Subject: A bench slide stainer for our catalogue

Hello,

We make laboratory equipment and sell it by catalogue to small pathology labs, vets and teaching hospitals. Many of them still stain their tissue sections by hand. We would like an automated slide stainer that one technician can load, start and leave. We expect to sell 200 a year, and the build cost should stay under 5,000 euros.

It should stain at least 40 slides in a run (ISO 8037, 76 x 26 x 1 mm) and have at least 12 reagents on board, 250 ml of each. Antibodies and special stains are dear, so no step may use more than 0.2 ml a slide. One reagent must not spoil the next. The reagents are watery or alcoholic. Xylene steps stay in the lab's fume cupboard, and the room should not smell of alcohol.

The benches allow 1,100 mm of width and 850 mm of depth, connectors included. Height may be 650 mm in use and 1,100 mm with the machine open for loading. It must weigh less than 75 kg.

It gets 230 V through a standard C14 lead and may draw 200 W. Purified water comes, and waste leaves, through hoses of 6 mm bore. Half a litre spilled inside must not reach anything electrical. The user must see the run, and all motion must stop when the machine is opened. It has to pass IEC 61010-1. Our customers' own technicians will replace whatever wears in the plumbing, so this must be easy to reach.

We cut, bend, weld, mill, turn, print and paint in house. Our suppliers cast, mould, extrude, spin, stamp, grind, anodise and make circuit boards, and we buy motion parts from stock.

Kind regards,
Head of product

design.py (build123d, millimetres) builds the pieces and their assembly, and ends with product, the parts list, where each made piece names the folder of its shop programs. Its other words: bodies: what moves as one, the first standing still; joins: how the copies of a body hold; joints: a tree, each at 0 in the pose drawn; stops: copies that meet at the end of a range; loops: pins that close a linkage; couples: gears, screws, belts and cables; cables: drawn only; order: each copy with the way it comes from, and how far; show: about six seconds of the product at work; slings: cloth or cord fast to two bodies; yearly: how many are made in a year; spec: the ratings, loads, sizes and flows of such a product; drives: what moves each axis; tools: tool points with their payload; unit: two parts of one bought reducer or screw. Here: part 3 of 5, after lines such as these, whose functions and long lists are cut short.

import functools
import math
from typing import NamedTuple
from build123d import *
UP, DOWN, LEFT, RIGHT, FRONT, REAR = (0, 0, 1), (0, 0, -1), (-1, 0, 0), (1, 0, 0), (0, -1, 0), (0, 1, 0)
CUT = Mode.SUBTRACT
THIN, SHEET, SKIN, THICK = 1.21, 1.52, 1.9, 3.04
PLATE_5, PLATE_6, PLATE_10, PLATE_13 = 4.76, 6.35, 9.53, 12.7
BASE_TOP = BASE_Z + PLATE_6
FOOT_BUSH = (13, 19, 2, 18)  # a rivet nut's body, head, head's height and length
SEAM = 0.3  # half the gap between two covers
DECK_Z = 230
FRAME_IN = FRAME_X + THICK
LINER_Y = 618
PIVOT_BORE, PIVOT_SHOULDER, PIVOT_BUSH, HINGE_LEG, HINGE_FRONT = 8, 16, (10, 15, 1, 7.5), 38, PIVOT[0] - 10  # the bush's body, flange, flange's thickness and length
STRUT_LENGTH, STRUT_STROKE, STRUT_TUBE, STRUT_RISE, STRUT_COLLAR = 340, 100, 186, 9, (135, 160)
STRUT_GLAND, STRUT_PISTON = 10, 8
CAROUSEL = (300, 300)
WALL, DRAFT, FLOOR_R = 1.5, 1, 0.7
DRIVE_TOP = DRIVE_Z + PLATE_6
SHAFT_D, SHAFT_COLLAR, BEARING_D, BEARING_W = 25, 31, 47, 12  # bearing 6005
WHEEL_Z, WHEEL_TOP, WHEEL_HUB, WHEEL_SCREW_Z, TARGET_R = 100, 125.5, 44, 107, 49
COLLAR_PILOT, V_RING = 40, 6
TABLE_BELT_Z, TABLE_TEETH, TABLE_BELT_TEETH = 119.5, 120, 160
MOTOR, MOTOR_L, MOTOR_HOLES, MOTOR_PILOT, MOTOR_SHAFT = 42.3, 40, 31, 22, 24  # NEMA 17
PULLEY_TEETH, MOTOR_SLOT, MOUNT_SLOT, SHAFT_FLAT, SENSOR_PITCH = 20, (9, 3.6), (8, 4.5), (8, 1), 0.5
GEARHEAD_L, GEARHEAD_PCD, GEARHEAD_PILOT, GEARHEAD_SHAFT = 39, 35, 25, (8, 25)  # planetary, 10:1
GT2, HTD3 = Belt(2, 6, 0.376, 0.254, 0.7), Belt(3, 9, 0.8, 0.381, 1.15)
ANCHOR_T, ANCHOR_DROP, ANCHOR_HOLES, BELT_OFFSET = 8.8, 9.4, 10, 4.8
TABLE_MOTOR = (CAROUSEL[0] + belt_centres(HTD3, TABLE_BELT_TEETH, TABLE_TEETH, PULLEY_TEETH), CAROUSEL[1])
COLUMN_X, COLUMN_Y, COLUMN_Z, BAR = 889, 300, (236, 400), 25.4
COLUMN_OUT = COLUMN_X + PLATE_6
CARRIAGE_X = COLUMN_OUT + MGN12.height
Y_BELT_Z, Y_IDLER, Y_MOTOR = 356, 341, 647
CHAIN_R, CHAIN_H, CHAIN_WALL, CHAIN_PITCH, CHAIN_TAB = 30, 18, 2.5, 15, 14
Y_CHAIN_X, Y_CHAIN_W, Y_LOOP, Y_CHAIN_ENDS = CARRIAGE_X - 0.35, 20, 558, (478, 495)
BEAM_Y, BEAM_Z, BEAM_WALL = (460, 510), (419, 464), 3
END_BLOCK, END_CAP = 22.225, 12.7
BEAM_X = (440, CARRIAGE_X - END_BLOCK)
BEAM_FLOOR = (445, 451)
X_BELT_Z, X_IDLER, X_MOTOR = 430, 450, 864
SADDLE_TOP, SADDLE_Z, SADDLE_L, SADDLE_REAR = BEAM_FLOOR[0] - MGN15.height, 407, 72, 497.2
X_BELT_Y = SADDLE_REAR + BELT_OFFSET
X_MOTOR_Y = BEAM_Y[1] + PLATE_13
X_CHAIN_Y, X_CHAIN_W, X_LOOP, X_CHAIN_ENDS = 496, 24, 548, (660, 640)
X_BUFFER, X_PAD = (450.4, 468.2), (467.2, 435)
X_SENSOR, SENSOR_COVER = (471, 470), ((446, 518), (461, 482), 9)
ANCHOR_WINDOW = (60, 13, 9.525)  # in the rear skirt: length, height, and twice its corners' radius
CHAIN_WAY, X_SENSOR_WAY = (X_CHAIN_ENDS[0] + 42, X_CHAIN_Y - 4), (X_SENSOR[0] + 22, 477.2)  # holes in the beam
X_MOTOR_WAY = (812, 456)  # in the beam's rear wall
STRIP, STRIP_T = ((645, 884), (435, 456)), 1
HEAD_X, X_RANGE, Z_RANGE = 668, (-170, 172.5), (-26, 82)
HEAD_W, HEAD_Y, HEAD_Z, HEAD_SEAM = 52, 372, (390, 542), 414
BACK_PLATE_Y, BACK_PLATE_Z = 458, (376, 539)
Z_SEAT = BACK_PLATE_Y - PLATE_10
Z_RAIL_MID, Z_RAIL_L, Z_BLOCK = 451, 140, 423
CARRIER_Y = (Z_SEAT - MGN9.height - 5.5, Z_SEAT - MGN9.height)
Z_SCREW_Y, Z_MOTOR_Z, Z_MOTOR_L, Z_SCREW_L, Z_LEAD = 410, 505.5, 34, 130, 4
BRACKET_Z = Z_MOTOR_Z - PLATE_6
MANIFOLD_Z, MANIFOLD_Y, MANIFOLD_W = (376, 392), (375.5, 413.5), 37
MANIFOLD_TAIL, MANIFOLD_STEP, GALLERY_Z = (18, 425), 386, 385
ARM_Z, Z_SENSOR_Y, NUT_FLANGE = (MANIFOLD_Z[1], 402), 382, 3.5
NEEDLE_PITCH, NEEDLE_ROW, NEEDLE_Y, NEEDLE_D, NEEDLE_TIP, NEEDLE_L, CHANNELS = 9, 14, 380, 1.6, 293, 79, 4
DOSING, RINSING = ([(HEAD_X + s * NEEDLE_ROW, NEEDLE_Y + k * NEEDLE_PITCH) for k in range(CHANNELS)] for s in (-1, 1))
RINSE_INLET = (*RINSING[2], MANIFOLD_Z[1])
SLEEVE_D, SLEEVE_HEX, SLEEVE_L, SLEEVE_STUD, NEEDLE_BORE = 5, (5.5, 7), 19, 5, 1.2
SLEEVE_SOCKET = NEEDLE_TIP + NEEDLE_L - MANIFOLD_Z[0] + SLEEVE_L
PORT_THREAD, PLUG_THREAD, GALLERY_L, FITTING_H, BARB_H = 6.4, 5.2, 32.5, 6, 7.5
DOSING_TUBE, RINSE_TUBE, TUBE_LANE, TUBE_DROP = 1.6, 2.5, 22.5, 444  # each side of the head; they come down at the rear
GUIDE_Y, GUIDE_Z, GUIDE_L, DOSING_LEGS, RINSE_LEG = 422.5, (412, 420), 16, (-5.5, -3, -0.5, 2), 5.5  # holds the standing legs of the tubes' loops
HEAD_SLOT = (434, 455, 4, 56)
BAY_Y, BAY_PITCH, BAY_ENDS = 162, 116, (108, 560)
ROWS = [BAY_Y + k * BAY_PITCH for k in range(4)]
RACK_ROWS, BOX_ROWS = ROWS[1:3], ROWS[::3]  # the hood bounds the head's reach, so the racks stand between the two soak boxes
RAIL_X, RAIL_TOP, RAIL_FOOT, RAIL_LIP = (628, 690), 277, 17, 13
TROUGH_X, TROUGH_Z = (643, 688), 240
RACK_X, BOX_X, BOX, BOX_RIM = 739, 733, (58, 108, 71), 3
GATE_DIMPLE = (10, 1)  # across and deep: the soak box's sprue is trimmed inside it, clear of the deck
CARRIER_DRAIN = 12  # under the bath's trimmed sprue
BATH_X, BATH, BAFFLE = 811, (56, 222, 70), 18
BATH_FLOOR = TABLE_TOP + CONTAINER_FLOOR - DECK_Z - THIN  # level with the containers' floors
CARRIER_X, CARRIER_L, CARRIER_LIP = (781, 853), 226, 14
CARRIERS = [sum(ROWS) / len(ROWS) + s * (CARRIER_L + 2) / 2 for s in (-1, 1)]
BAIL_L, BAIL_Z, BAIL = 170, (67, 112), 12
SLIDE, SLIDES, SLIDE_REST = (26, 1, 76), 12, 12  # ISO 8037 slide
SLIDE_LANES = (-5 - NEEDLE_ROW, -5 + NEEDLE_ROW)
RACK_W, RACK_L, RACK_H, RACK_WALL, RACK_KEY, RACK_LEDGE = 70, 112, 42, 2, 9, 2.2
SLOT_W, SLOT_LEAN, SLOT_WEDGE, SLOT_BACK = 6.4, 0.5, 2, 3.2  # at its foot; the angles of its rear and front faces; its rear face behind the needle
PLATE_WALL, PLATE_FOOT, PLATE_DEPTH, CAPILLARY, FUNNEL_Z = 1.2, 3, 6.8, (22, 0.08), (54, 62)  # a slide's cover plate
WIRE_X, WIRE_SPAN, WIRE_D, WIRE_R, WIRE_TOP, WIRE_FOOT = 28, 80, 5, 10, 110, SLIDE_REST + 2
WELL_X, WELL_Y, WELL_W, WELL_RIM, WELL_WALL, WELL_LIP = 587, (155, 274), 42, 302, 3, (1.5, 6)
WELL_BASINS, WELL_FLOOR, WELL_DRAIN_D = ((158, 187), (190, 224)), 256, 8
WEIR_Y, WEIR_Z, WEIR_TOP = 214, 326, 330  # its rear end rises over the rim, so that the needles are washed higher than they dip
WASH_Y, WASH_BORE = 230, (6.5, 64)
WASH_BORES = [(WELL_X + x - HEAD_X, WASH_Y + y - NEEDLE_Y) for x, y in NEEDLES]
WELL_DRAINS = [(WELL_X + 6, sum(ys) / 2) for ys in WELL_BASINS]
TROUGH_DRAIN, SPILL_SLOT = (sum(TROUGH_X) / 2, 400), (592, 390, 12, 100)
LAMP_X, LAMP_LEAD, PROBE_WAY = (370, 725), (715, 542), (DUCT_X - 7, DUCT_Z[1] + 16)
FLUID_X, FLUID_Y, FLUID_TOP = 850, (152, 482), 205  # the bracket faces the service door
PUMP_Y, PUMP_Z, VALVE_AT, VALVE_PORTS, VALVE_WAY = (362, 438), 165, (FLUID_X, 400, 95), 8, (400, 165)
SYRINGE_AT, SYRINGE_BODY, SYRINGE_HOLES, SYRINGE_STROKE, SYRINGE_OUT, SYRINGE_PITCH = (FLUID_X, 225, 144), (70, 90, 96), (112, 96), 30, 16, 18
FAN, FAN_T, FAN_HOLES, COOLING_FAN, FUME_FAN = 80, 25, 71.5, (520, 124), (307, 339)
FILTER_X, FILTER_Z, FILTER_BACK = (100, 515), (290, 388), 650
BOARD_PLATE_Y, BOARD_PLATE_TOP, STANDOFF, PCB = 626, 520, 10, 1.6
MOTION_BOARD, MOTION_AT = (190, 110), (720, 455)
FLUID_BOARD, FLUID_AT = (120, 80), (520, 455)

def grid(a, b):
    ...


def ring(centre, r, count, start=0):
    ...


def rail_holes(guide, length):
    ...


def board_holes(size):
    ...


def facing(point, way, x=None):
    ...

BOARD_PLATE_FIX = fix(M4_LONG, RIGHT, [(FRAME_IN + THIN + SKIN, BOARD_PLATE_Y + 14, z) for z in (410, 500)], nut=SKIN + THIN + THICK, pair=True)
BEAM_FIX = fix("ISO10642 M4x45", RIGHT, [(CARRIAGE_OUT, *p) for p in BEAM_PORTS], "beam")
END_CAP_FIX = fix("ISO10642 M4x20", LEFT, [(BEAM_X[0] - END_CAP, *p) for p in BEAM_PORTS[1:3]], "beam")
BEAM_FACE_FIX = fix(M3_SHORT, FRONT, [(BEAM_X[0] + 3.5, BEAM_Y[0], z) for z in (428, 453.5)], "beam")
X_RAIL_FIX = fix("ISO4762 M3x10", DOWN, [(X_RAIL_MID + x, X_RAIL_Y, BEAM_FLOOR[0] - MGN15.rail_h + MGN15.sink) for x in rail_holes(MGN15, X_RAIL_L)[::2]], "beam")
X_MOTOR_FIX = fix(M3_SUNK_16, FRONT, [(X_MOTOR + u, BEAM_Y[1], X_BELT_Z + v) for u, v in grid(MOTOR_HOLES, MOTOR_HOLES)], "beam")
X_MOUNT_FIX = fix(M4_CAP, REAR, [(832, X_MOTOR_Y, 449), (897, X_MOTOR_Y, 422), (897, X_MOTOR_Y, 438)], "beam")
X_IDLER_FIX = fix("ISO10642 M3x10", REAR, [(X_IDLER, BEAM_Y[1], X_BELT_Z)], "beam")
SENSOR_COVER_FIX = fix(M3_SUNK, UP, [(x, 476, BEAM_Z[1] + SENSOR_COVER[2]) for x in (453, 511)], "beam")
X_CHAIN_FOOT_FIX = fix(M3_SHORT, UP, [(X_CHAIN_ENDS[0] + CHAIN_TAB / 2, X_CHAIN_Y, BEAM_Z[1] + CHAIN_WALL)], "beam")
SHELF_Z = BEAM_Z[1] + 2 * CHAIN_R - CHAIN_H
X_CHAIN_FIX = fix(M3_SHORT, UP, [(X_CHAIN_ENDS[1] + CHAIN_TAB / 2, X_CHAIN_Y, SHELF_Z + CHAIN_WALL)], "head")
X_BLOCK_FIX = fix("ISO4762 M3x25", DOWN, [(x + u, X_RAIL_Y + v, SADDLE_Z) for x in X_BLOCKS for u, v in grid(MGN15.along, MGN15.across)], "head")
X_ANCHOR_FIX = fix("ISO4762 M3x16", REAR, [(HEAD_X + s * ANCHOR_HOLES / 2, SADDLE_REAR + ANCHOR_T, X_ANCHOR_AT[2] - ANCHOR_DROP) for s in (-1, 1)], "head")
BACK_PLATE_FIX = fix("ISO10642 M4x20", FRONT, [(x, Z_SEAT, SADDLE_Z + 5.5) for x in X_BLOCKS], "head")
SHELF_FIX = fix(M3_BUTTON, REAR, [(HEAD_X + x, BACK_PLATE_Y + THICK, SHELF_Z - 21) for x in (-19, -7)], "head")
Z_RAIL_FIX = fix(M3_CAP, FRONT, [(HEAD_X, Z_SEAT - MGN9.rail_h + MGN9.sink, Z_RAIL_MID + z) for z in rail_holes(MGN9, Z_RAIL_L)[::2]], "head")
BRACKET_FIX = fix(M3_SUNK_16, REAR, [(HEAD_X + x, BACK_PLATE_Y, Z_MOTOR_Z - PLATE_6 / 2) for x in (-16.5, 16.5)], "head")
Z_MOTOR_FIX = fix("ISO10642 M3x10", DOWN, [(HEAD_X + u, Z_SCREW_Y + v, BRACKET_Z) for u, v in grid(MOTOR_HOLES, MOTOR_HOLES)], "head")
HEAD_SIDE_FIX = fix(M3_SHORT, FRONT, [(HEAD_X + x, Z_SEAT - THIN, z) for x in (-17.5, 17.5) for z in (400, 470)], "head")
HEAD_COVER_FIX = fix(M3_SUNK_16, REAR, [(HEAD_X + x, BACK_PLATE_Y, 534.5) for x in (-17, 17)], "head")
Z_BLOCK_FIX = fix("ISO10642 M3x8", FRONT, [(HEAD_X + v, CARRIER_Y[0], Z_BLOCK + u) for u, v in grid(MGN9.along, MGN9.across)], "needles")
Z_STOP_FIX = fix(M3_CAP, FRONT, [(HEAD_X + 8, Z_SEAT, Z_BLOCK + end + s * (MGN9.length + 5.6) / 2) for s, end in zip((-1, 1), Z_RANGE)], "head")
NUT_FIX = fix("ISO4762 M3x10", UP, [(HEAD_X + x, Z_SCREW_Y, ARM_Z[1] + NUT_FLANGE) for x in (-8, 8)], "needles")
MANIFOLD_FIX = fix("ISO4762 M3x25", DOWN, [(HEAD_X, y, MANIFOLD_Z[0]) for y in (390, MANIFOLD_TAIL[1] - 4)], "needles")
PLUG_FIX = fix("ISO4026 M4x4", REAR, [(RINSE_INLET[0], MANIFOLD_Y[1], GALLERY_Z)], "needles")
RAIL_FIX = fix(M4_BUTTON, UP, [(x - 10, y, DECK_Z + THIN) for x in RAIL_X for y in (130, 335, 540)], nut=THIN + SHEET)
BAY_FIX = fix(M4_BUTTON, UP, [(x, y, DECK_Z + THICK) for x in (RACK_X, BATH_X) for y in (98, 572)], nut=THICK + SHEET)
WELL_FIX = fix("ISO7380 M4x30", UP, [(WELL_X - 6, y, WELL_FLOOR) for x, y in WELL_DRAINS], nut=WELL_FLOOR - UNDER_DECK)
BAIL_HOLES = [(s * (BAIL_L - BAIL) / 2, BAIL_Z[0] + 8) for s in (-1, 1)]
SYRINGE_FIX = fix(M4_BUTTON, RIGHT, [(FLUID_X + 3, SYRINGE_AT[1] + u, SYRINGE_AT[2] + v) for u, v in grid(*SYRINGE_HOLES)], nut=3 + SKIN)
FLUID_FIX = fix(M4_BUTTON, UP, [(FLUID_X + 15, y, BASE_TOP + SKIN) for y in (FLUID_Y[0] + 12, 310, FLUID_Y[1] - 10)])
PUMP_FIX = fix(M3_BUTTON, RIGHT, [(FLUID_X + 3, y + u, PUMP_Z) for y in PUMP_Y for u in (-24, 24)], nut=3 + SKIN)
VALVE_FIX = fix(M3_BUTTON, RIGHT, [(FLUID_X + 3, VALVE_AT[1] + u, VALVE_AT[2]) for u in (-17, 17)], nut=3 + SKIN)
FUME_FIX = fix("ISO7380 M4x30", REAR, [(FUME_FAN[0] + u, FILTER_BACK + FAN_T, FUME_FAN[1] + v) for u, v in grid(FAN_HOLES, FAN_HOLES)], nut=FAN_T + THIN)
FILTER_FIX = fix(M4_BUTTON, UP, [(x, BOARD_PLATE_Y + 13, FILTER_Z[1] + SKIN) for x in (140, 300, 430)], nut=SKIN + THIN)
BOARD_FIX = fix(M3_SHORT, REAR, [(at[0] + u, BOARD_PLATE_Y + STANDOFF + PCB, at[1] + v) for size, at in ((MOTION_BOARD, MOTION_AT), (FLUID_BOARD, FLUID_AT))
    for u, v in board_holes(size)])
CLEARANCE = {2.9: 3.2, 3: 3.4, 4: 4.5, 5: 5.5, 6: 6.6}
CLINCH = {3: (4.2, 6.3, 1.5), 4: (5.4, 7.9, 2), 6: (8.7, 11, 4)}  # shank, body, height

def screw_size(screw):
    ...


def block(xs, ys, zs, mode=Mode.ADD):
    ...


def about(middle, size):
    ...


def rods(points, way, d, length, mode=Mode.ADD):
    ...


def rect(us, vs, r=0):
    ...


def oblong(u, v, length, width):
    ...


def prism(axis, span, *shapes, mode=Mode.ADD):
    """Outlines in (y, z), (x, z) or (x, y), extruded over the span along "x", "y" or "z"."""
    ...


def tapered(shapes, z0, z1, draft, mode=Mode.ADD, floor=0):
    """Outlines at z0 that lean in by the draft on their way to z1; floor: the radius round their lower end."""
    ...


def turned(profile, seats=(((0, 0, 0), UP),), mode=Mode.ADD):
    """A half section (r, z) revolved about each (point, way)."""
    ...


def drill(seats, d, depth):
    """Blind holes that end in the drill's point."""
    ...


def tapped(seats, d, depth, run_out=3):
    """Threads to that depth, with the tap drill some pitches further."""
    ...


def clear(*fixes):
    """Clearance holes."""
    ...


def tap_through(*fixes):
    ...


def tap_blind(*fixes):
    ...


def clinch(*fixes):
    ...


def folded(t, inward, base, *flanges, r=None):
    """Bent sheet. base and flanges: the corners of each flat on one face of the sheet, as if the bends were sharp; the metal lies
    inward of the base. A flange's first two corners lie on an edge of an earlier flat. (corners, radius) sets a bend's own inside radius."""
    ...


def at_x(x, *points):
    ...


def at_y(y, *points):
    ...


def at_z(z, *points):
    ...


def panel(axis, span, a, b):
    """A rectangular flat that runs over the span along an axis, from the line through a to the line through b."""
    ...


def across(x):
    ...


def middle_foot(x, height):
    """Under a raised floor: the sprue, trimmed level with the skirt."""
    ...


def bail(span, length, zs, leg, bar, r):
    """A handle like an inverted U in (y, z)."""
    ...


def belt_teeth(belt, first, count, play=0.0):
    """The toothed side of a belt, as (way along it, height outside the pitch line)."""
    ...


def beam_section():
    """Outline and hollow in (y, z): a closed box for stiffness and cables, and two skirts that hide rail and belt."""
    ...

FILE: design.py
def make_beam():
    """Its right end, which seats on the end block, is milled square."""
    (outer, hollow), (length, height, cutter) = beam_section(), ANCHOR_WINDOW
    with BuildPart() as beam:
        prism("x", BEAM_X, outer)
        prism("x", BEAM_X, hollow, mode=CUT)
        rods([(X_MOTOR, BEAM_Y[1], X_BELT_Z)], FRONT, 20, BEAM_WALL, CUT)
        prism("y", (BEAM_Y[1] - BEAM_WALL, BEAM_Y[1]), rect(about(HEAD_X, length), (BEAM_Z[0] - cutter, BEAM_Z[0] + height), cutter / 2), mode=CUT)  # the belt's ends go into their anchor here
        rods([(*CHAIN_WAY, BEAM_Z[1])], DOWN, 17, BEAM_WALL, CUT)  # cables leave the hollow here
        rods(at_y(BEAM_Y[1], X_MOTOR_WAY), FRONT, 9, 10, CUT)  # the X motor's cable leaves it here
        rods([(*X_SENSOR_WAY, BEAM_Z[1])], DOWN, 6, BEAM_WALL, CUT)
        rods([(*X_SENSOR, BEAM_Z[1])], DOWN, 5, BEAM_Z[1] - BEAM_FLOOR[0], CUT)
        tapped([((*X_BUFFER, BEAM_FLOOR[0]), DOWN)], 4, 7.4)
        clear(X_IDLER_FIX._replace(screw="ISO10642 M3x1"))
        tap_blind(BEAM_FIX, END_CAP_FIX, X_MOUNT_FIX, BEAM_FACE_FIX)
        tap_through(X_RAIL_FIX._replace(screw="ISO4762 M3x7"), SENSOR_COVER_FIX._replace(screw="ISO4762 M3x8"), X_CHAIN_FOOT_FIX._replace(screw="ISO4762 M3x1"))
    return beam.part


def make_end_block():
    xs = (BEAM_X[1], CARRIAGE_X)
    with BuildPart() as end:
        prism("x", xs, rect((BEAM_Y[0] - 4, BEAM_Y[1]), (BEAM_Z[0] - 8, BEAM_Z[1] + 3), 1.5))
        prism("x", xs, rect((472, 498), (BEAM_Z[0] - 20, BEAM_Z[1] - BEAM_WALL), 4), mode=CUT)  # cables and tubes rise here into the beam
        clear(BEAM_FIX)
        tap_through(X_MOUNT_FIX._replace(screw="ISO4762 M4x22"))
    return end.part


def make_end_cap():
    with BuildPart() as cap:
        prism("x", (BEAM_X[0] - END_CAP, BEAM_X[0]), rect((BEAM_Y[0] - 3, BEAM_Y[1] + 3), (BEAM_Z[0] - 2, BEAM_Z[1] + 3), 4))
        clear(END_CAP_FIX)
    return cap.part


def make_x_motor_plate():
    with BuildPart() as plate:
        prism("y", (BEAM_Y[1], X_MOTOR_Y), rect((824, 905), (X_BELT_Z - 22, X_BELT_Z + 26), 3))
        rods([(X_MOTOR, BEAM_Y[1], X_BELT_Z)], REAR, MOTOR_PILOT + 0.3, PLATE_13, CUT)
        prism("y", (BEAM_Y[1], X_MOTOR_Y), *[oblong(x, z, *MOUNT_SLOT) for (x, y, z), way in X_MOUNT_FIX.seats], mode=CUT)  # the plate slides to tension the belt
        clear(X_MOTOR_FIX)
    return plate.part


def make_sensor_cover():
    xs, ys, h = SENSOR_COVER
    with BuildPart() as cover:
        prism("z", (BEAM_Z[1], BEAM_Z[1] + h), rect(xs, ys, 2))
        chamfer(cover.edges().group_by(Axis.Z)[-1], 0.8)
        prism("z", (BEAM_Z[1], BEAM_Z[1] + h - 1.6), rect((xs[0] + 12, xs[1] - 12), (ys[0] + 1.6, ys[1] - 1.6), 1), mode=CUT)
        clear(SENSOR_COVER_FIX)
    return cover.part


def make_wear_strip():
    """Guards the beam's face where the operator lifts baths and racks past it."""
    with BuildPart() as strip:
        block(STRIP[0], (BEAM_Y[0] - STRIP_T, BEAM_Y[0]), STRIP[1])
    return strip.part


# ---- Head ----

def make_saddle():
    front, skirt = BACK_PLATE_Y, BEAM_Y[0] + BEAM_WALL + 1
    with BuildPart() as saddle:
        prism("x", about(HEAD_X, SADDLE_L), [(front, SADDLE_Z), (SADDLE_REAR, SADDLE_Z), (SADDLE_REAR, SADDLE_TOP), (skirt, SADDLE_TOP), (skirt, BEAM_Z[0] - 1),
            (front, BEAM_Z[0] - 1)])
        clear(X_BLOCK_FIX)
        tap_blind(X_ANCHOR_FIX, BACK_PLATE_FIX)
    return saddle.part


def make_back_plate():
    (z0, z1), half, wing = BACK_PLATE_Z, HEAD_W / 2, SADDLE_L / 2
    side = [(half, z0, 1), (half, SADDLE_Z), (wing, SADDLE_Z, 1), (wing, BEAM_Z[1] - 2, 1), (half, BEAM_Z[1] - 2), (half, z1, 1)]
    with BuildPart() as plate:
        prism("y", (Z_SEAT, BACK_PLATE_Y), [(HEAD_X + p[0], *p[1:]) for p in side] + [(HEAD_X - p[0], *p[1:]) for p in side[::-1]])
        prism("y", (Z_SEAT, BACK_PLATE_Y), *[rect((HEAD_X + a, HEAD_X + b), (511, 529), 3) for a, b in ((-23, -7), (12, 23))], mode=CUT)  # cables and tubes
        clear(BACK_PLATE_FIX, BRACKET_FIX, HEAD_COVER_FIX)
        tap_through(Z_RAIL_FIX, Z_STOP_FIX, SHELF_FIX, HEAD_SIDE_FIX)
    return plate.part


def make_chain_shelf():
    xs, y = (X_CHAIN_ENDS[1] + 2, HEAD_X - 1), BACK_PLATE_Y
    with BuildPart() as shelf:
        folded(THICK, REAR, panel("x", xs, (y, SHELF_Z - 28), (y, SHELF_Z)), panel("x", xs, (y, SHELF_Z), (X_CHAIN_Y + X_CHAIN_W / 2, SHELF_Z)), r=4)
        clear(SHELF_FIX)
        tap_through(X_CHAIN_FIX)
    return shelf.part


def make_z_bracket():
    half, notch, y0 = HEAD_W / 2 - 2.5, 13, HEAD_Y + 4
    side = [(20, Z_SEAT), (20, TUBE_DROP - 6, 1), (half, TUBE_DROP - 6), (half, 389), (7, 389, 2), (7, y0, 3)]  # the tubes pass its rear corners
    with BuildPart() as bracket:
        prism("z", (BRACKET_Z, Z_MOTOR_Z), [(HEAD_X + p[0], *p[1:]) for p in side] + [(HEAD_X - p[0], *p[1:]) for p in side[::-1]]
              + [(HEAD_X - notch, Z_SEAT), (HEAD_X - notch, CARRIER_Y[0] - 1, 1), (HEAD_X + notch, CARRIER_Y[0] - 1, 1), (HEAD_X + notch, Z_SEAT)])
        rods([(HEAD_X, Z_SCREW_Y, BRACKET_Z)], UP, MOTOR_PILOT + 0.3, PLATE_6, CUT)
        rods([(HEAD_X, Z_SENSOR_Y, BRACKET_Z)], UP, 5, PLATE_6, CUT)
        clear(Z_MOTOR_FIX)
        tap_blind(BRACKET_FIX)
    return bracket.part

def make_z_carrier():
    (y0, y1), x, y, half = CARRIER_Y, HEAD_X, Z_SCREW_Y, 12
    side = [(half, y1), (half, y - 6, 3), (6, y - 11, 6.5), (6, Z_SENSOR_Y - 4, 2)]
    with BuildPart() as carrier:
        prism("z", ARM_Z, [(x + p[0], *p[1:]) for p in side] + [(x - p[0], *p[1:]) for p in side[::-1]])  # the nose trips the home switch
        block(about(x, 2 * half), (y0, y1), (ARM_Z[1], Z_BLOCK + 11))
        rods([(x, y, ARM_Z[0])], UP, 9, ARM_Z[1] - ARM_Z[0], CUT)
        clear(Z_BLOCK_FIX)
        tap_through(NUT_FIX, MANIFOLD_FIX)
    return carrier.part


def make_manifold():
    """On the left each dosing needle has its own tube, whose ferrule seals on the sleeve's end. On the right one gallery feeds the rinsing needles."""
    (y0, y1), (z0, z1), half, (tail, end) = MANIFOLD_Y, MANIFOLD_Z, MANIFOLD_W / 2, MANIFOLD_TAIL
    side = [(half, y0, 2), (half, y1, 1), (tail / 2, y1, 3.5), (tail / 2, end, 2)]
    with BuildPart() as manifold:
        prism("z", MANIFOLD_Z, [(HEAD_X + p[0], *p[1:]) for p in side] + [(HEAD_X - p[0], *p[1:]) for p in side[::-1]])
        block((HEAD_X - half, HEAD_X - tail / 2), (y0, end), (MANIFOLD_STEP, z1), CUT)
        rods([(HEAD_X, Z_SCREW_Y, z0)], UP, 10, z1 - z0, CUT)
        rods(at_z(z0, *DOSING), UP, 4, MANIFOLD_STEP - z0, CUT)
        tapped([((*p, z0), DOWN) for p in RINSING], 4, PORT_THREAD, run_out=4)
        tapped([(RINSE_INLET, UP), *PLUG_FIX.seats], 4, PLUG_THREAD)
        drill(PLUG_FIX.seats, 3.3, GALLERY_L)
        clear(MANIFOLD_FIX)
    return manifold.part


def make_needle_sleeve():
    r, stud, bore, (flats, high) = SLEEVE_D / 2, SLEEVE_STUD, NEEDLE_BORE / 2, SLEEVE_HEX
    with BuildPart() as sleeve_:  # its shoulder is z = 0
        turned([(0, stud), (1.6, stud), (2, stud - 0.4), (2, 1.3), (1.5, 1.3), (1.5, 0), (r, 0), (r, 1 - SLEEVE_L), (r - 1, -SLEEVE_L), (0, -SLEEVE_L)])
        hexagon(flats, (-high, 0))
        rods([(0, 0, stud)], DOWN, 2 * bore, SLEEVE_L, CUT)
        drill([((0, 0, -SLEEVE_L), DOWN)], NEEDLE_D + 0.05, SLEEVE_SOCKET)
    return sleeve_.part


def make_needle():
    with BuildPart() as needle:
        turned(rect((NEEDLE_BORE / 2, NEEDLE_D / 2), (0, NEEDLE_L)))
    return needle.part


def make_tube_guide():
    """Grips the standing legs of the tubes, whose loops roll as the needles rise. Turned round, it takes the rinse tube."""
    half, height = HEAD_W / 2 - THIN - TUBE_LANE, GUIDE_Z[1] - GUIDE_Z[0]
    with BuildPart() as guide:
        block((-half, half), about(0, GUIDE_L), (0, height))
        rods([(0, y, 0) for y in DOSING_LEGS], UP, DOSING_TUBE, height, CUT)
        rods([(0, RINSE_LEG, 0)], UP, RINSE_TUBE, height, CUT)
    return guide.part


def make_head_cover():
    (x0, x1), (z0, z1), wall = about(HEAD_X, HEAD_W), HEAD_Z, 2
    with BuildPart() as cover:
        prism("z", HEAD_Z, [(x0, HEAD_Y, 4), (x1, HEAD_Y, 4), (x1, Z_SEAT), (x0, Z_SEAT)])
        chamfer(cover.edges().group_by(Axis.Z)[-1].sort_by(Axis.Y)[:-1], 1)
        prism("z", (z0, z1 - wall), [(x0 + wall, HEAD_Y + wall, 2), (x1 - wall, HEAD_Y + wall, 2), (x1 - wall, HEAD_SEAM), (x1, HEAD_SEAM), (x1, Z_SEAT), (x0, Z_SEAT),
            (x0, HEAD_SEAM), (x0 + wall, HEAD_SEAM)], mode=CUT)
        block((x0 + wall, x1 - wall), (Z_SEAT - 9, Z_SEAT), (z1 - 12, z1 - wall))
        rods([(x, Z_SEAT, z) for (x, y, z), way in HEAD_COVER_FIX.seats], FRONT, 4, 7.5, CUT)  # for heat-set inserts
    return cover.part


@functools.cache
def make_head_side_left():
    x, z0 = HEAD_X - HEAD_W / 2, HEAD_Z[0]
    with BuildPart() as side:
        folded(THIN, RIGHT, panel("z", (z0, HEAD_Z[1] - 2 - SEAM), (x, HEAD_SEAM + SEAM), (x, Z_SEAT)), panel("z", (z0, BRACKET_Z - 4), (x, Z_SEAT), (x + 12.5, Z_SEAT)))
        prism("x", (x, x + THIN), oblong(*HEAD_SLOT), mode=CUT)
        clear(HEAD_SIDE_FIX)
    return side.part


def make_head_side_right():
    with BuildPart() as side:
        add(mirror(make_head_side_left(), Plane.YZ.offset(HEAD_X), mode=Mode.PRIVATE))
    return side.part


# ---- Bay ----

def make_bay_rail():  # drawn as the left one
    x = RAIL_X[0]
    with BuildPart() as rail:
        folded(THIN, UP, panel("y", BAY_ENDS, (x - RAIL_FOOT, DECK_Z), (x, DECK_Z)), panel("y", BAY_ENDS, (x, DECK_Z), (x, RAIL_TOP - THIN)),
               panel("y", BAY_ENDS, (x, RAIL_TOP - THIN), (x + RAIL_LIP, RAIL_TOP - THIN)))
        prism("z", (RAIL_TOP - THIN, RAIL_TOP), *[oblong(x + 8, y + k * BAY_PITCH / 4, 3, 14) for y in ROWS for k in (-1, 1)], mode=CUT)  # drips run through
        clear(RAIL_FIX)
    return rail.part


def make_rinse_trough():
    """Hangs on the two rails; the needles are primed and flushed over it."""
    (x0, x1), ys, z, top = TROUGH_X, BAY_ENDS, TROUGH_Z, RAIL_TOP
    with BuildPart() as trough:
        folded(THIN, UP, panel("y", ys, (x0, z), (x1, z)), *[panel("y", ys, (x, z), (x, top)) for x in (x0, x1)],
               panel("y", ys, (x0, top), (x0 - 12, top)), panel("y", ys, (x1, top), (x1 + 12, top)))
        rods(at_z(z, TROUGH_DRAIN), UP, 12, THIN, CUT)  # over the sump
    return trough.part


def make_trough_end():
    x0, x1, z, top = TROUGH_X[0] + THIN, TROUGH_X[1] - THIN, TROUGH_Z + THIN, RAIL_TOP - THIN
    with BuildPart() as end:
        prism("y", (0, THIN), [(x0, z, THIN), (x1, z, THIN), (x1, top), (x0, top)])
    return end.part


def moved(points, x, y):
    return [(x + p[0], y + p[1], *p[2:]) for p in points]


def make_bay_plate():
    """Its windows locate the racks, each one way round only, the soak boxes and the bath carriers."""
    zs = (DECK_Z, DECK_Z + THICK)
    with BuildPart() as plate:
        prism("z", zs, rect((694, 861), (91, 579), 4))
        prism("z", zs, *[moved(rack_plan(-0.05), RACK_X, y) for y in RACK_ROWS], *[moved(tub_plan(BOX, -0.7), BOX_X, y) for y in BOX_ROWS],
              rect((CARRIER_X[0] - 0.4, CARRIER_X[1] + 0.4), (CARRIERS[0] - CARRIER_L / 2 - 0.4, CARRIERS[1] + CARRIER_L / 2 + 0.4)), mode=CUT)
        clear(BAY_FIX)
    return plate.part


def tub_plan(size, grow=0.0):
    return rect(about(0, size[0] + 2 * grow), about(0, size[1] + 2 * grow), 4 + grow)


BOX_HANDLE_X = RACK_X + WIRE_X - BOX_X


def gate_dimple(wall, mode):
    """A shallow cone in the middle of a floor, as its underside or, a wall further up, as its top."""
    r, depth = GATE_DIMPLE[0] / 2, GATE_DIMPLE[1]
    turned([(0, wall), (r + 3 * depth, wall), (r, wall + depth), (0, wall + depth)], mode=mode)


def box_body():
    with BuildPart() as body:
        tapered([tub_plan(BOX)], BOX[2], 0, DRAFT, floor=WALL + FLOOR_R)
        gate_dimple(0, CUT)
        prism("z", (BOX[2] - BOX_RIM, BOX[2]), rect((0, BOX_HANDLE_X + 5), about(0, WIRE_SPAN + 12), 3))
    return body.part


def make_soak_box():
    """Slides are wetted in it and paired with their cover plates, or wait in it after the run. The operator uses it, not the head."""
    with BuildPart() as box:
        add(box_body())
        tapered([tub_plan(BOX, -WALL)], BOX[2], WALL, DRAFT, CUT, FLOOR_R)
        gate_dimple(WALL, Mode.ADD)
        rods(at_z(BOX[2], *[(BOX_HANDLE_X, y) for y in about(0, WIRE_SPAN)]), DOWN, CLEARANCE[3], BOX_RIM, CUT)
    return box.part


def bath_body():
    with BuildPart() as body:
        tapered([tub_plan(BATH)], BATH[2], 0, DRAFT)
        tapered([tub_plan(BATH, -1.1 - BATH[2] * math.tan(math.radians(DRAFT)))], 0, BATH_FLOOR - WALL, DRAFT / 2, CUT)
        middle_foot(0, BATH_FLOOR - WALL)
    return body.part


def make_bath():
    """Holds a bulk reagent for the needles. Its two halves are one vessel, so that the head can empty it from the half that it reaches."""
    wall = BATH[0] / 2 - 0.8
    with BuildPart() as bath:
        add(bath_body())
        tapered([tub_plan(BATH, -WALL)], BATH[2], BATH_FLOOR, DRAFT, CUT, FLOOR_R)
        tapered([rect(sorted((s * wall, s * (wall - BAFFLE))), about(0, 1.8)) for s in (-1, 1)], BATH_FLOOR - 0.5, BATH[2], DRAFT / 2)
    return bath.part


FUNNELS = [(k - (SLIDES - 1) / 2) * NEEDLE_PITCH for k in range(SLIDES)]


def rack_plan(grow=0.0):
    """The notch in its front right corner keys it to the bay plate."""
    x, y, key, r = RACK_W / 2 + grow, RACK_L / 2 + grow, SLIDE_LANES[1] + SLIDE[0] / 2 + 2.5 + grow, 3 + grow
    return [(-x, -y, r), (key, -y, r), (key, RACK_KEY - y, 1 - grow), (x, RACK_KEY - y, r), (x, y, r), (-x, y, r)]


def rack_body():
    under = SLIDE_REST - RACK_WALL
    with BuildPart() as body:
        tapered([rack_plan()], RACK_H, 0, DRAFT / 2)
        tapered([rack_plan(-1.9)], 0, under, DRAFT / 2, CUT)
        middle_foot(sum(SLIDE_LANES) / 2, under)
        turned([(0, under), (3.4, under), (1.7, under + 1.7), (1.7, WIRE_FOOT), (0, WIRE_FOOT)], [((WIRE_X, y, 0), UP) for y in about(0, WIRE_SPAN)], CUT)  # for the handle's screws
    return body.part


def rack_slots(lane):
    """Each takes a slide against its rear face, and a cover plate as a wedge in front of it."""
    rise, width = RACK_H - SLIDE_REST, SLIDE[0] + 0.4
    back, front = (rise * math.tan(math.radians(a)) for a in (SLOT_LEAN, SLOT_WEDGE))
    with BuildPart() as slots:
        prism("x", about(lane, width + 2), *[moved([(0, SLIDE_REST), (back, RACK_H), (-SLOT_W - front, RACK_H), (-SLOT_W, SLIDE_REST)], y + SLOT_BACK, 0) for y in FUNNELS])
        tapered([rect(about(lane, width + 2 * back), about(0, RACK_L))], RACK_H, SLIDE_REST, SLOT_LEAN, Mode.INTERSECT)
    return slots.part


def make_rack():
    """Two lanes of slides stand on ledges. Each lane is open below, and drains into the sump."""
    t, lean, socket, strip = RACK_WALL, DRAFT / 2, WIRE_D / 2 + 0.4, (SLIDE_LANES[1] + SLIDE[0] / 2 + 2.3, RACK_W / 2 - RACK_WALL)
    with BuildPart() as rack:
        add(rack_body())
        tapered([rect(about(x, SLIDE[0] + 1 - 2 * RACK_LEDGE), about(0, RACK_L - 2 * t)) for x in SLIDE_LANES], RACK_H, SLIDE_REST - t, lean, CUT)
        add([rack_slots(x) for x in SLIDE_LANES], mode=CUT)
        tapered([rect(strip, (RACK_KEY + t - RACK_L / 2, RACK_L / 2 - t), 1)], RACK_H, SLIDE_REST, lean, CUT)
        tapered([rect((strip[0] - 1, strip[1] + 1), about(y, 11)) for y in about(0, WIRE_SPAN)], SLIDE_REST, WIRE_FOOT + 16, lean)
        turned([(0, -t), (1.7, -t), (1.7, 0), (socket, 0), (socket + 0.2, 16), (0, 16)], [((WIRE_X, y, WIRE_FOOT), UP) for y in about(0, WIRE_SPAN)], CUT)  # takes the handle, with room for the scatter of its bends
        rods([(WIRE_X + 0.5, y, SLIDE_REST) for y in (0, RACK_L / 2 - 6.5)], DOWN, 4, t, CUT)  # drains
    return rack.part


def plate_body():
    """The cover plate as if its funnel were full. It lies on its back: y runs up the slide, whose face is z = PLATE_DEPTH."""
    top, face, (low, high), inside = SLIDE[2], PLATE_DEPTH, FUNNEL_Z, CAPILLARY[0] + 1
    back, thin = face - CAPILLARY[1] - PLATE_WALL, face - SLOT_W + SLIDE[1]
    with BuildPart() as body:
        tapered([rect(about(0, SLIDE[0]), (PLATE_FOOT, top))], face, 0, DRAFT / 2)
        prism("x", about(0, SLIDE[0]), [(0, 0), (thin / math.tan(math.radians(SLOT_LEAN + SLOT_WEDGE)), 0), (0, thin)], [(top - 0.4, 0), (top, 0), (top, face)], mode=CUT)
        tapered([rect(about(0, inside), (0, high))], 0, back, DRAFT / 2, CUT)
        prism("x", about(0, inside + 1), [(low - 0.4, back), (high - 0.4, 0), (high + 1, 0), (high + 1, back)])
    return body.part


def funnel():
    low, high, top = *FUNNEL_Z, SLIDE[2] + 1
    with BuildPart() as room:
        tapered([rect(about(0, CAPILLARY[0] + 1), (low - 1, top))], PLATE_DEPTH, PLATE_WALL, DRAFT / 2)
        prism("x", about(0, SLIDE[0]), [(low - 2, 0), (high, 0), (high, PLATE_WALL), (low, PLATE_DEPTH - CAPILLARY[1]), (low, PLATE_DEPTH), (low - 2, PLATE_DEPTH)], mode=CUT)
    return room.part


def make_cover_plate():
    """With its slide it forms a capillary gap of 90 microlitres under a funnel of 2 ml. The gap holds each reagent on the section until the next pushes it out."""
    with BuildPart() as plate:
        add(plate_body())
        add(funnel(), mode=CUT)
        block(about(0, CAPILLARY[0]), (0, FUNNEL_Z[0] + 1), (PLATE_DEPTH - CAPILLARY[1], PLATE_DEPTH), CUT)
    return plate.part


def wire_handle(height):
    half = WIRE_SPAN / 2
    with BuildPart() as handle:
        with BuildLine(Plane.YZ) as path:
            FilletPolyline((-half, 0), (-half, height), (half, height), (half, 0), radius=WIRE_R)
        with BuildSketch(Plane.XY):
            with Locations((0, -half)):
                Circle(WIRE_D / 2)
        sweep(path=path.line)
        tapped([((0, y, 0), DOWN) for y in (-half, half)], 3, 7)
    return handle.part


def make_rack_handle():
    return wire_handle(WIRE_TOP - WIRE_FOOT)


def make_box_handle():
    return wire_handle(WIRE_TOP - BOX[2])


def make_bath_carrier():  # about its middle in y, on z = 0
    (x0, x1), (y0, y1), lip = CARRIER_X, about(0, CARRIER_L), CARRIER_LIP
    post, top = BAIL_L / 2 + 3, BAIL_HOLES[0][1] + 8
    with BuildPart() as carrier:
        folded(THIN, UP, at_z(0, (x0, y0), (x1, y0), (x1, y1), (x0, y1)), panel("y", (y0 + 2, y1 - 2), (x0, 0), (x0, lip)),
               at_x(x1, (y0 + 2, 0), (y1 - 2, 0), (y1 - 2, lip), (post, lip), (post, top), (post - 18, top), (post - 18, BAIL_Z[0]), (18 - post, BAIL_Z[0]), (18 - post, top),
                   (-post, top), (-post, lip), (y0 + 2, lip)),
               *[panel("x", (x0 + 2, x1 - 2), (y, 0), (y, lip)) for y in (y0, y1)])
        prism("x", (x1 - THIN, x1), rect((18 - post, post - 18), (lip + 4, BAIL_Z[0] - 12), 4), mode=CUT)
        rods(at_x(x1, *BAIL_HOLES), LEFT, CLEARANCE[4], THIN, CUT)
        rods([(BATH_X, 0, 0)], UP, CARRIER_DRAIN, THIN, CUT)
    return carrier.part


def make_carrier_handle():
    with BuildPart() as handle:
        bail((-BAIL, 0), BAIL_L, BAIL_Z, BAIL, 9, 12)
        rods(at_x(0, *BAIL_HOLES), LEFT, 4, BAIL, CUT)
    return handle.part


def make_wash_well():
    """Each needle goes down its own blind bore and flushes it from the bottom; the water runs over the weir into the basin, and on to the sump."""
    xs, inside, (y0, y1), (lip, high) = about(WELL_X, WELL_W), about(WELL_X, WELL_W - 2 * WELL_WALL), WELL_Y, WELL_LIP
    with BuildPart() as well:
        prism("z", (DECK_Z, WELL_RIM), rect(xs, WELL_Y, 5))
        prism("z", (WELL_RIM - high, WELL_RIM), rect(about(WELL_X, WELL_W + 2 * lip), (y0 - lip, y1 + lip), 5 + lip))
        prism("z", (WELL_RIM, WEIR_TOP), [(xs[0], WEIR_Y), (xs[1], WEIR_Y), (xs[1], y1, 5), (xs[0], y1, 5)])
        prism("z", (WELL_FLOOR, WEIR_TOP), *[rect(inside, ys, 6.5) for ys in WELL_BASINS], mode=CUT)
        prism("z", (WEIR_Z, WEIR_TOP), rect(inside, (WELL_BASINS[1][0], y1 - WELL_WALL), 6.5), mode=CUT)
        drill([((*p, WEIR_Z), UP) for p in WASH_BORES], *WASH_BORE)
        rods(at_z(DECK_Z, *WELL_DRAINS), UP, WELL_DRAIN_D, WELL_FLOOR - DECK_Z, CUT)
        clear(WELL_FIX)
    return well.part


# ---- Fluidics and electrics ----

def make_fluid_bracket():
    x, (y0, y1), foot, top = FLUID_X, FLUID_Y, BASE_TOP + SKIN, FLUID_TOP
    web, gusset = (x - SKIN, x), [(x, foot + 6), (x, top), (x - 25, top), (x - 25, BASE_TOP), (x - 7, BASE_TOP), (x - 7, foot + 6)]
    with BuildPart() as bracket:
        folded(SKIN, LEFT, panel("y", FLUID_Y, (x, foot), (x, top)), panel("y", (y0 + 4, y1 - 4), (x, foot), (x + 24, foot)), *[at_y(y, *gusset) for y in FLUID_Y])
        prism("x", web, rect(about(SYRINGE_AT[1], SYRINGE_BODY[1] + 1), about(SYRINGE_AT[2], SYRINGE_BODY[2] + 1)), mode=CUT)
        rods(at_x(x, *[(y, PUMP_Z) for y in PUMP_Y]), LEFT, 29, SKIN, CUT)
        rods(at_x(x, VALVE_WAY), LEFT, 8, SKIN, CUT)
        clear(FLUID_FIX)
        clinch(SYRINGE_FIX, PUMP_FIX, VALVE_FIX)
    return bracket.part


def make_filter_duct():
    """Open toward the liner's slots; it holds the carbon pad, and the fan that draws through it."""
    (x0, x1), (z0, z1), y, front = FILTER_X, FILTER_Z, FILTER_BACK, LINER_Y + THIN + SEAM
    with BuildPart() as duct:
        folded(THIN, FRONT, at_y(y, (x0, z0), (x1, z0), (x1, z1), (x0, z1)), *[panel("x", (x0 + 2, x1 - 2), (y, z), (front, z)) for z in FILTER_Z],
               *[panel("z", (z0 + 2, z1 - 2), (x, y), (x, front)) for x in FILTER_X])
        rods(at_y(y, FUME_FAN), FRONT, FAN - 4, THIN, CUT)
        clinch(FUME_FIX, FILTER_FIX)
    return duct.part


def make_board_plate():
    (x0, x1), y, z0, z1 = across(FRAME_IN + THIN), BOARD_PLATE_Y, FILTER_Z[1], BOARD_PLATE_TOP
    with BuildPart() as plate:
        folded(SKIN, REAR, at_y(y, (x0, z0), (x1, z0), (x1, z1), (x0, z1)), panel("x", (x0 + 4, x1 - 4), (y, z0), (y + 22, z0)),
               *[panel("z", (z0 + 4, z1), (x, y), (x, y + 22)) for x in (x0, x1)])
        prism("y", (y, y + SKIN), rect((50, 400), (420, 505), 10), mode=CUT)  # fresh air for the liner's slot
        rods([p for p, way in BOARD_FIX.seats], FRONT, CLINCH[3][0], STANDOFF + PCB, CUT)
        rods(at_y(y, PROBE_WAY), REAR, 8, SKIN, CUT)
        clear(BOARD_PLATE_FIX, FILTER_FIX)
    return plate.part


def circuit_board(size):
    with BuildPart() as board:
        prism("z", (0, PCB), rect(about(0, size[0]), about(0, size[1])))
        rods(at_z(0, *board_holes(size)), UP, 3.2, PCB, CUT)
    return board.part


def make_motion_board():
    return circuit_board(MOTION_BOARD)


def make_fluid_board():
    return circuit_board(FLUID_BOARD)


# ---- Bought: fasteners ----

HEADS = {"ISO4762": {3: (5.5, 3, 2.5), 4: (7, 4, 3), 5: (8.5, 5, 4)}, "ISO7380": {3: (5.7, 1.65, 2), 4: (7.6, 2.2, 2.5), 5: (9.5, 2.75, 3)}, "TAPPING": {2.9: (5.5, 2.4, 2)}}  # across, high, key
SUNK_KEY, SET_KEY = {3: 2, 4: 2.5, 5: 3, 6: 4}, {3: 1.5, 4: 2, 5: 2.5}


def hexagon(flats, zs, mode=Mode.ADD):
    prism("z", zs, ring((0, 0), flats / math.sqrt(3), 6), mode=mode)


@functools.cache
def make_screw(kind):
    family, (d, length) = kind.split()[0], screw_size(kind)
    r, top = d / 2, 0
    if family == "ISO10642":
        head, key = [(r, r - 1.12 * d), (1.12 * d, 0)], SUNK_KEY[d]
    elif family == "ISO4026":
        head, key = [(r, 0)], SET_KEY[d]
    else:
        size, top, key = HEADS[family][d]
        head = [(r, 0), (size / 2, 0)] + ([(size / 2, top)] if family == "ISO4762" else [(size / 2, 0.2 * top), (0.38 * size, 0.72 * top), (0.24 * size, top)])
    with BuildPart() as screw:
        turned([(0, -length), (r, -length), *head, (0, top)])
        hexagon(key, (top - 0.35 * d, top), CUT)
    return screw.part


@functools.cache
def make_nut(d, flats, height):
    with BuildPart() as nut:
        hexagon(flats, (0, height))
        rods([(0, 0, 0)], UP, d, height, CUT)
    return nut.part


@functools.cache
def make_ring(bore, d, z0, z1):
    """A washer, standoff, insert, magnet, pad or bearing ring."""
    with BuildPart() as ring_:
        turned(rect((bore / 2, d / 2), (z0, z1)))
    return ring_.part


@functools.cache
def make_clinch_nut(d):
    shank, body, height = CLINCH[d]
    with BuildPart() as nut:
        turned([(d / 2, -0.9), (shank / 2, -0.9), (shank / 2, 0), (body / 2, 0), (body / 2, height), (d / 2, height)])
    return nut.part


def make_shoulder_screw():  # ISO 7379, 8 x 16 with M6
    r, top = (PIVOT_BORE - 0.03) / 2, PIVOT_SHOULDER
    with BuildPart() as screw:
        turned([(0, -11), (3, -11), (3, 0), (r, 0), (r, top), (6.5, top), (6.5, top + 5.5), (0, top + 5.5)])
        hexagon(4, (top + 2.2, top + 5.5), CUT)
    return screw.part


def make_pivot_bush():
    body, flange, t, length = PIVOT_BUSH
    with BuildPart() as bush:
        turned([(PIVOT_BORE / 2 + 0.02, t), (flange / 2, t), (flange / 2, 0), (body / 2, 0), (body / 2, t + 0.8 - length), (body / 2 - 0.4, t - length), (PIVOT_BORE / 2 + 0.02, t - length)])
    return bush.part


@functools.cache
def make_dowel(d, length):
    with BuildPart() as pin:
        turned([(0, 0), (0.4 * d, 0), (d / 2, 0.1 * d), (d / 2, length - 0.1 * d), (0.4 * d, length), (0, length)])
    return pin.part


def make_foot_bush():  # a rivet nut, without the bulge that setting raises
    body, head, high, length = FOOT_BUSH
    with BuildPart() as bush:
        turned([(5, -high), (head / 2, -high), (head / 2, 0), (body / 2, 0), (body / 2, length), (5, length)])
    return bush.part


def make_foot():
    with BuildPart() as foot:
        turned([(0, 0), (24, 0), (25, 1), (25, 6, 1.5), (9, 10), (7, 12), (0, 12)])
        hexagon(13, (12, 18))
        rods([(0, 0, 18)], UP, 10, 32)
    return foot.part


def make_buffer():
    with BuildPart() as buffer:
        turned([(0, -6), (2, -6), (2, 0), (5, 0), (5, 9, 1), (0, 9)])
    return buffer.part


# ---- Bought: drives ----

ENCODER, PULLEY_FACE, SENSOR_L = 8, 7, 25
TABLE_PULLEY_AT = facing((*TABLE_MOTOR, DRIVE_TOP), DOWN, RIGHT)
Y_MOTOR_AT = facing((COLUMN_X, Y_MOTOR, Y_BELT_Z), RIGHT, UP)
X_MOTOR_AT = facing((X_MOTOR, X_MOTOR_Y, X_BELT_Z), FRONT, UP)
Z_MOTOR_AT = facing((HEAD_X, Z_SCREW_Y, Z_MOTOR_Z), DOWN, RIGHT)
Y_BELT_X = CARRIAGE_X - BELT_OFFSET
TABLE_REACH, Y_REACH, X_REACH = DRIVE_TOP - TABLE_BELT_Z, Y_BELT_X - COLUMN_X, X_MOTOR_Y - X_BELT_Y  # from a motor's face to its belt's middle


def motor_case(length, shaft):
    """NEMA 17: its face is z = 0, its plug looks toward -y."""
    h, c = MOTOR / 2, 4.5
    with BuildPart() as case:
        prism("z", (-length, 0), [(h - c, -h), (h, c - h), (h, h - c), (h - c, h), (c - h, h), (-h, h - c), (-h, c - h), (c - h, -h)])
        rods([(0, 0, 0)], UP, MOTOR_PILOT, 2)
        block((-8, 8), (-h - 5, -h), (1 - length, 8 - length))
        rods([(0, 0, 2)], DOWN, shaft + 0.06, 22, CUT)
        rods(at_z(0, *grid(MOTOR_HOLES, MOTOR_HOLES)), DOWN, 3, 4.5, CUT)
    return case.part


@functools.cache
def make_motor():
    return motor_case(MOTOR_L + ENCODER, 5)


@functools.cache
def make_motor_shaft(d=5, length=MOTOR_SHAFT):
    with BuildPart() as shaft:
        rods([(0, 0, -19.9)], UP, d, length + 19.9)
        block((d / 2 - 0.5, d), about(0, d), (length - 20, length), CUT)
    return shaft.part


def make_carousel_motor():
    """The gearhead's face is z = 0."""
    with BuildPart() as case:
        add(make_motor().moved(Pos(0, 0, -GEARHEAD_L)))
        rods([(0, 0, 0)], DOWN, 24, GEARHEAD_L + 22)
        rods(at_z(-GEARHEAD_L, *grid(MOTOR_HOLES, MOTOR_HOLES)), DOWN, 3, 4.5)
        rods([(0, 0, 0)], DOWN, 42, GEARHEAD_L)
        rods([(0, 0, 0)], UP, GEARHEAD_PILOT, 2)
        rods([(0, 0, 2)], DOWN, GEARHEAD_SHAFT[0] + 0.06, 22, CUT)
        rods(at_z(0, *ring((0, 0), GEARHEAD_PCD / 2, 4)), DOWN, 4, 8, CUT)
    return case.part


def make_z_motor():
    return motor_case(Z_MOTOR_L, 8)


def make_z_screw():
    with BuildPart() as screw:
        rods([(0, 0, -19.9)], UP, 8, Z_SCREW_L + 19.9)
    return screw.part


def make_z_nut():
    with BuildPart() as nut:
        turned([(4, 0), (11, 0), (11, NUT_FLANGE), (5.1, NUT_FLANGE), (5.1, 15), (4, 15)])
        rods(at_z(0, *ring((0, 0), 8, 4)), UP, 3.5, NUT_FLANGE, CUT)
    return nut.part


def toothed(belt, teeth, zs):
    r, half = teeth * belt.pitch / (2 * math.pi) - belt.land, math.pi / teeth
    groove = ((0.34, r), (0.62, r - belt.tooth), (1.38, r - belt.tooth), (1.66, r))
    prism("z", zs, [(q * math.cos((2 * k + u) * half), q * math.sin((2 * k + u) * half)) for k in range(teeth) for u, q in groove])


def pulley(belt, face, flange, hub, bore=5):
    """The belt's middle is z = 0, the hub lies below; its set screw points along x."""
    with BuildPart() as wheel:
        toothed(belt, PULLEY_TEETH, about(0, face))
        rods([(0, 0, face / 2), (0, 0, -face / 2 - 1)], UP, flange, 1)
        if hub:
            rods([(0, 0, -face / 2 - 1)], DOWN, 16, hub)
            rods([(0, 0, -face / 2 - 1 - hub / 2)], RIGHT, 3, 8, CUT)
        rods([(0, 0, -20)], UP, bore, 40, CUT)
    return wheel.part


@functools.cache
def make_pulley():
    return pulley(GT2, PULLEY_FACE, 16, 7)


@functools.cache
def make_idler():
    return pulley(GT2, PULLEY_FACE, 18, 0)


def make_table_pulley():
    return pulley(HTD3, 10, 22, 7, GEARHEAD_SHAFT[0])


def make_table_wheel():
    hub_top = WHEEL_TOP - 12
    with BuildPart() as wheel:
        toothed(HTD3, TABLE_TEETH, (hub_top, WHEEL_TOP))
        rods([(0, 0, WHEEL_Z)], UP, WHEEL_HUB, hub_top - WHEEL_Z)
        rods([(0, 0, WHEEL_Z)], UP, SHAFT_D, WHEEL_TOP - WHEEL_Z, CUT)
        rods([(0, 0, WHEEL_SCREW_Z)], RIGHT, 5, WHEEL_HUB, CUT)
        rods([(-TARGET_R, 0, hub_top)], UP, 5, 12, CUT)
    return wheel.part


def belt_loop(belt, teeth, centres):
    """Round a wheel of so many teeth at the origin and a small pulley along x."""
    r1, r2 = (n * belt.pitch / (2 * math.pi) for n in (teeth, PULLEY_TEETH))
    wrap = math.pi / 2 + math.asin((r1 - r2) / centres)
    arc, run = r1 * wrap, centres * math.sin(wrap)
    half = arc + run + r2 * (math.pi - wrap)

    def at(s, h):
        """s along the upper half of the pitch line, h outside it."""
        a = min(s, arc) / r1 + max(s - arc - run, 0) / r2
        k = min(max((s - arc) / run, 0), 1)
        r = r1 + (r2 - r1) * k + h
        return centres * k - r * math.cos(a), r * math.sin(a)

    def lower(p):
        return p[0], -p[1]

    inside = [at(s, h) for s, h in belt_teeth(belt, 0, round(half / belt.pitch))]
    a, b = at(arc, belt.back), at(arc + run, belt.back)
    back = Wire([Edge.make_line(a, b), Edge.make_three_point_arc(b, at(half, belt.back), lower(b)), Edge.make_line(lower(b), lower(a)),
        Edge.make_three_point_arc(lower(a), at(0, belt.back), a)])
    with BuildPart() as band:
        extrude(Plane.XY.offset(-belt.width / 2) * Face(back, [Wire.make_polygon(inside + [lower(p) for p in inside[::-1]])]), belt.width, dir=UP)
    return band.part


def make_table_belt():
    return belt_loop(HTD3, TABLE_TEETH, TABLE_MOTOR[0] - CAROUSEL[0])


def make_y_belt():
    return belt_loop(GT2, PULLEY_TEETH, Y_MOTOR - Y_IDLER)


def make_x_belt():
    return belt_loop(GT2, PULLEY_TEETH, X_MOTOR - X_IDLER)


def rail_section(guide, play=0.0):
    w, h = guide.rail_w / 2 + play, guide.rail_h + play
    side = [(w, 0), (w, h - 3.6), (w - 1, h - 2.6), (w, h - 1.6), (w, h)]
    return side + [(-u, v) for u, v in side[::-1]]


@functools.cache
def make_rail(guide, length):
    with BuildPart() as rail:
        prism("x", about(0, length), rail_section(guide))
        seat = guide.rail_h - guide.sink
        turned([(0, 0), (1.75, 0), (1.75, seat), (3, seat), (3, guide.rail_h), (0, guide.rail_h)], [((x, 0, 0), UP) for x in rail_holes(guide, length)], CUT)
    return rail.part


@functools.cache
def make_block(guide):
    with BuildPart() as carriage:
        block(about(0, guide.length), about(0, guide.width), (guide.gap, guide.height))
        prism("x", about(0, guide.length), rail_section(guide, 0.02), mode=CUT)
        rods(at_z(guide.height, *grid(guide.along, guide.across)), DOWN, 3, guide.deep, CUT)
    return carriage.part


def make_home_switch():
    """Its sensing face is z = 0."""
    with BuildPart() as switch:
        rods([(0, 0, 0)], UP, 5, SENSOR_L)
    return switch.part


def make_v_ring():
    with BuildPart() as seal:
        turned([(15, 2), (17, 2), (19, 0), (19.6, 0), (18, 2.4), (19.5, 2.4), (19.5, V_RING), (15, V_RING)])
    return seal.part

def chain(width, lower, upper):
    """A drag chain's loop about the origin; its lower and upper runs go along x."""
    def band(outer, inner):
        return [(lower, -outer), (-outer, -outer, outer), (-outer, outer, outer), (upper, outer), (upper, inner), (-inner, inner, inner), (-inner, -inner, inner), (lower, -inner)]

    r, ys, w = CHAIN_R, about(0, width), CHAIN_WALL
    prism("y", ys, band(r, r - CHAIN_H))
    prism("y", about(0, width - 2 * w), band(r - w, r - CHAIN_H + w), mode=CUT)
    joints = [Pos(x, 0, s * (r - CHAIN_H / 2)) for s, run in ((-1, lower), (1, upper)) for x in range(0, int(run) - 5, CHAIN_PITCH)]
    joints += [Rot(0, -a, 0) * Pos(0, 0, r - CHAIN_H / 2) for a in range(36, 180, 36)]
    gap = Solid.make_box(1, width + 2, CHAIN_H + 2).moved(Pos(-0.5, -width / 2 - 1, -CHAIN_H / 2 - 1)) - Solid.make_box(2, width - 2,
        CHAIN_H - 2).moved(Pos(-1, 1 - width / 2, 1 - CHAIN_H / 2))
    add([gap.moved(place) for place in joints], mode=CUT)


def make_x_chain():
    lower, upper = (x - X_LOOP for x in X_CHAIN_ENDS)
    with BuildPart() as links:
        chain(X_CHAIN_W, lower, upper)
        for end, z in ((lower, -CHAIN_R), (upper, CHAIN_R - CHAIN_H)):
            block((end, end + CHAIN_TAB), about(0, X_CHAIN_W), (z, z + CHAIN_WALL))
            rods([(end + CHAIN_TAB / 2, 0, z)], UP, CLEARANCE[3], CHAIN_WALL, CUT)
    return links.part


def make_y_chain():
    (lower, upper), face = (Y_LOOP - y for y in Y_CHAIN_ENDS), CARRIAGE_X - Y_CHAIN_X
    plate, low = COLUMN_OUT - Y_CHAIN_X, COLUMN_Z[0] - DECK_Z - CHAIN_R
    with BuildPart() as links:
        chain(Y_CHAIN_W, lower, upper)
        block((upper - CHAIN_TAB, upper), (face - CHAIN_WALL, face), (CHAIN_R - 1, CHAIN_R + 12))
        rods([(upper - CHAIN_TAB / 2, face, CHAIN_R + 7)], FRONT, CLEARANCE[3], CHAIN_WALL, CUT)
        block((lower - 4, lower + CHAIN_TAB), (plate, -Y_CHAIN_W / 2), (low, low + 12))
        rods([(lower + CHAIN_TAB / 2, plate, low + 6)], REAR, CLEARANCE[3], 3, CUT)
    return links.part


# ---- Bought: gas struts. The ball's middle is the origin, the strut runs along z, the stud along x ----

def make_ball_stud():
    with BuildPart() as stud:
        Sphere(4)
        turned([(0, 0), (2.4, 0), (2.4, STRUT_RISE - 2.2), (4.5, STRUT_RISE - 2.2), (4.5, STRUT_RISE), (3, STRUT_RISE), (3, STRUT_RISE + 10), (0, STRUT_RISE + 10)],
            [((0, 0, 0), RIGHT)])
    return stud.part


def ball_socket():
    turned([(0, -6.5), (4, -6.5), (6.5, -4), (6.5, 7), (4, 10), (4, 16), (0, 16)])
    Sphere(4.03, mode=CUT)
    rods([(0, 0, 0)], RIGHT, 5.6, 8, CUT)


def make_strut_tube():
    (low, high), top, gland = STRUT_COLLAR, STRUT_TUBE, STRUT_TUBE - STRUT_GLAND
    with BuildPart() as tube:
        ball_socket()
        turned([(0, 16), (4, 16), (4, 36), (7.5, 38), (7.5, low), (8.5, low + 1), (8.5, high - 1), (7.5, high), (7.5, top), (3.03, top), (3.03, gland), (6.03, gland), (6.03, 42), (0, 42)])
    return tube.part


def make_strut_rod():
    piston = STRUT_LENGTH - STRUT_TUBE + STRUT_GLAND
    with BuildPart() as rod:
        ball_socket()
        turned([(0, 16), (3, 16), (3, piston), (6, piston), (6, piston + STRUT_PISTON), (0, piston + STRUT_PISTON)])
    return rod.part


# ---- Bought: fluidics and electrics but for the screen, the button and the hood switches ----

def make_tube_fitting():
    """Bored through for its tube; z = 0 is the face of the port."""
    thread_ = MANIFOLD_STEP - MANIFOLD_Z[0] - SLEEVE_STUD
    with BuildPart() as fitting:
        rods([(0, 0, -thread_)], UP, 4, thread_ + 1)
        hexagon(5.5, (1, FITTING_H))
        rods([(0, 0, -thread_)], UP, DOSING_TUBE, thread_ + FITTING_H, CUT)
    return fitting.part


def make_rinse_barb():
    with BuildPart() as barb:
        turned([(0, -4), (2, -4), (2, 0), (1.1, 0), (1.1, BARB_H - 2), (0.9, BARB_H), (0, BARB_H)])
        hexagon(5.5, (0, 2.5))
        rods([(0, 0, -4)], UP, 1.3, BARB_H + 4, CUT)
    return barb.part


def make_union():
    """A threaded tail through a wall at z = 0, with a barb for 3 mm hose below and a larger one above."""
    with BuildPart() as union:
        turned([(1.25, -23), (1.6, -23), (2, -14), (5, -14), (5, 0), (8, 0), (8, 3), (3.5, 3), (3.5, 16), (1.25, 16)])
    return union.part


def make_pump():
    """Its flange seats on y = 0; the head is in front, the motor behind."""
    with BuildPart() as pump:
        prism("y", (-3, 0), rect(about(0, 56), about(0, 40), 8))
        rods([(0, -3, 0)], FRONT, 38, 22)
        rods([(0, 0, 0)], REAR, 28, 48)
        rods([(x, -14, 0) for x in (-9, 9)], DOWN, 4, 30)
        rods([(x, 0, 0) for x in (-24, 24)], FRONT, CLEARANCE[3], 3, CUT)
    return pump.part
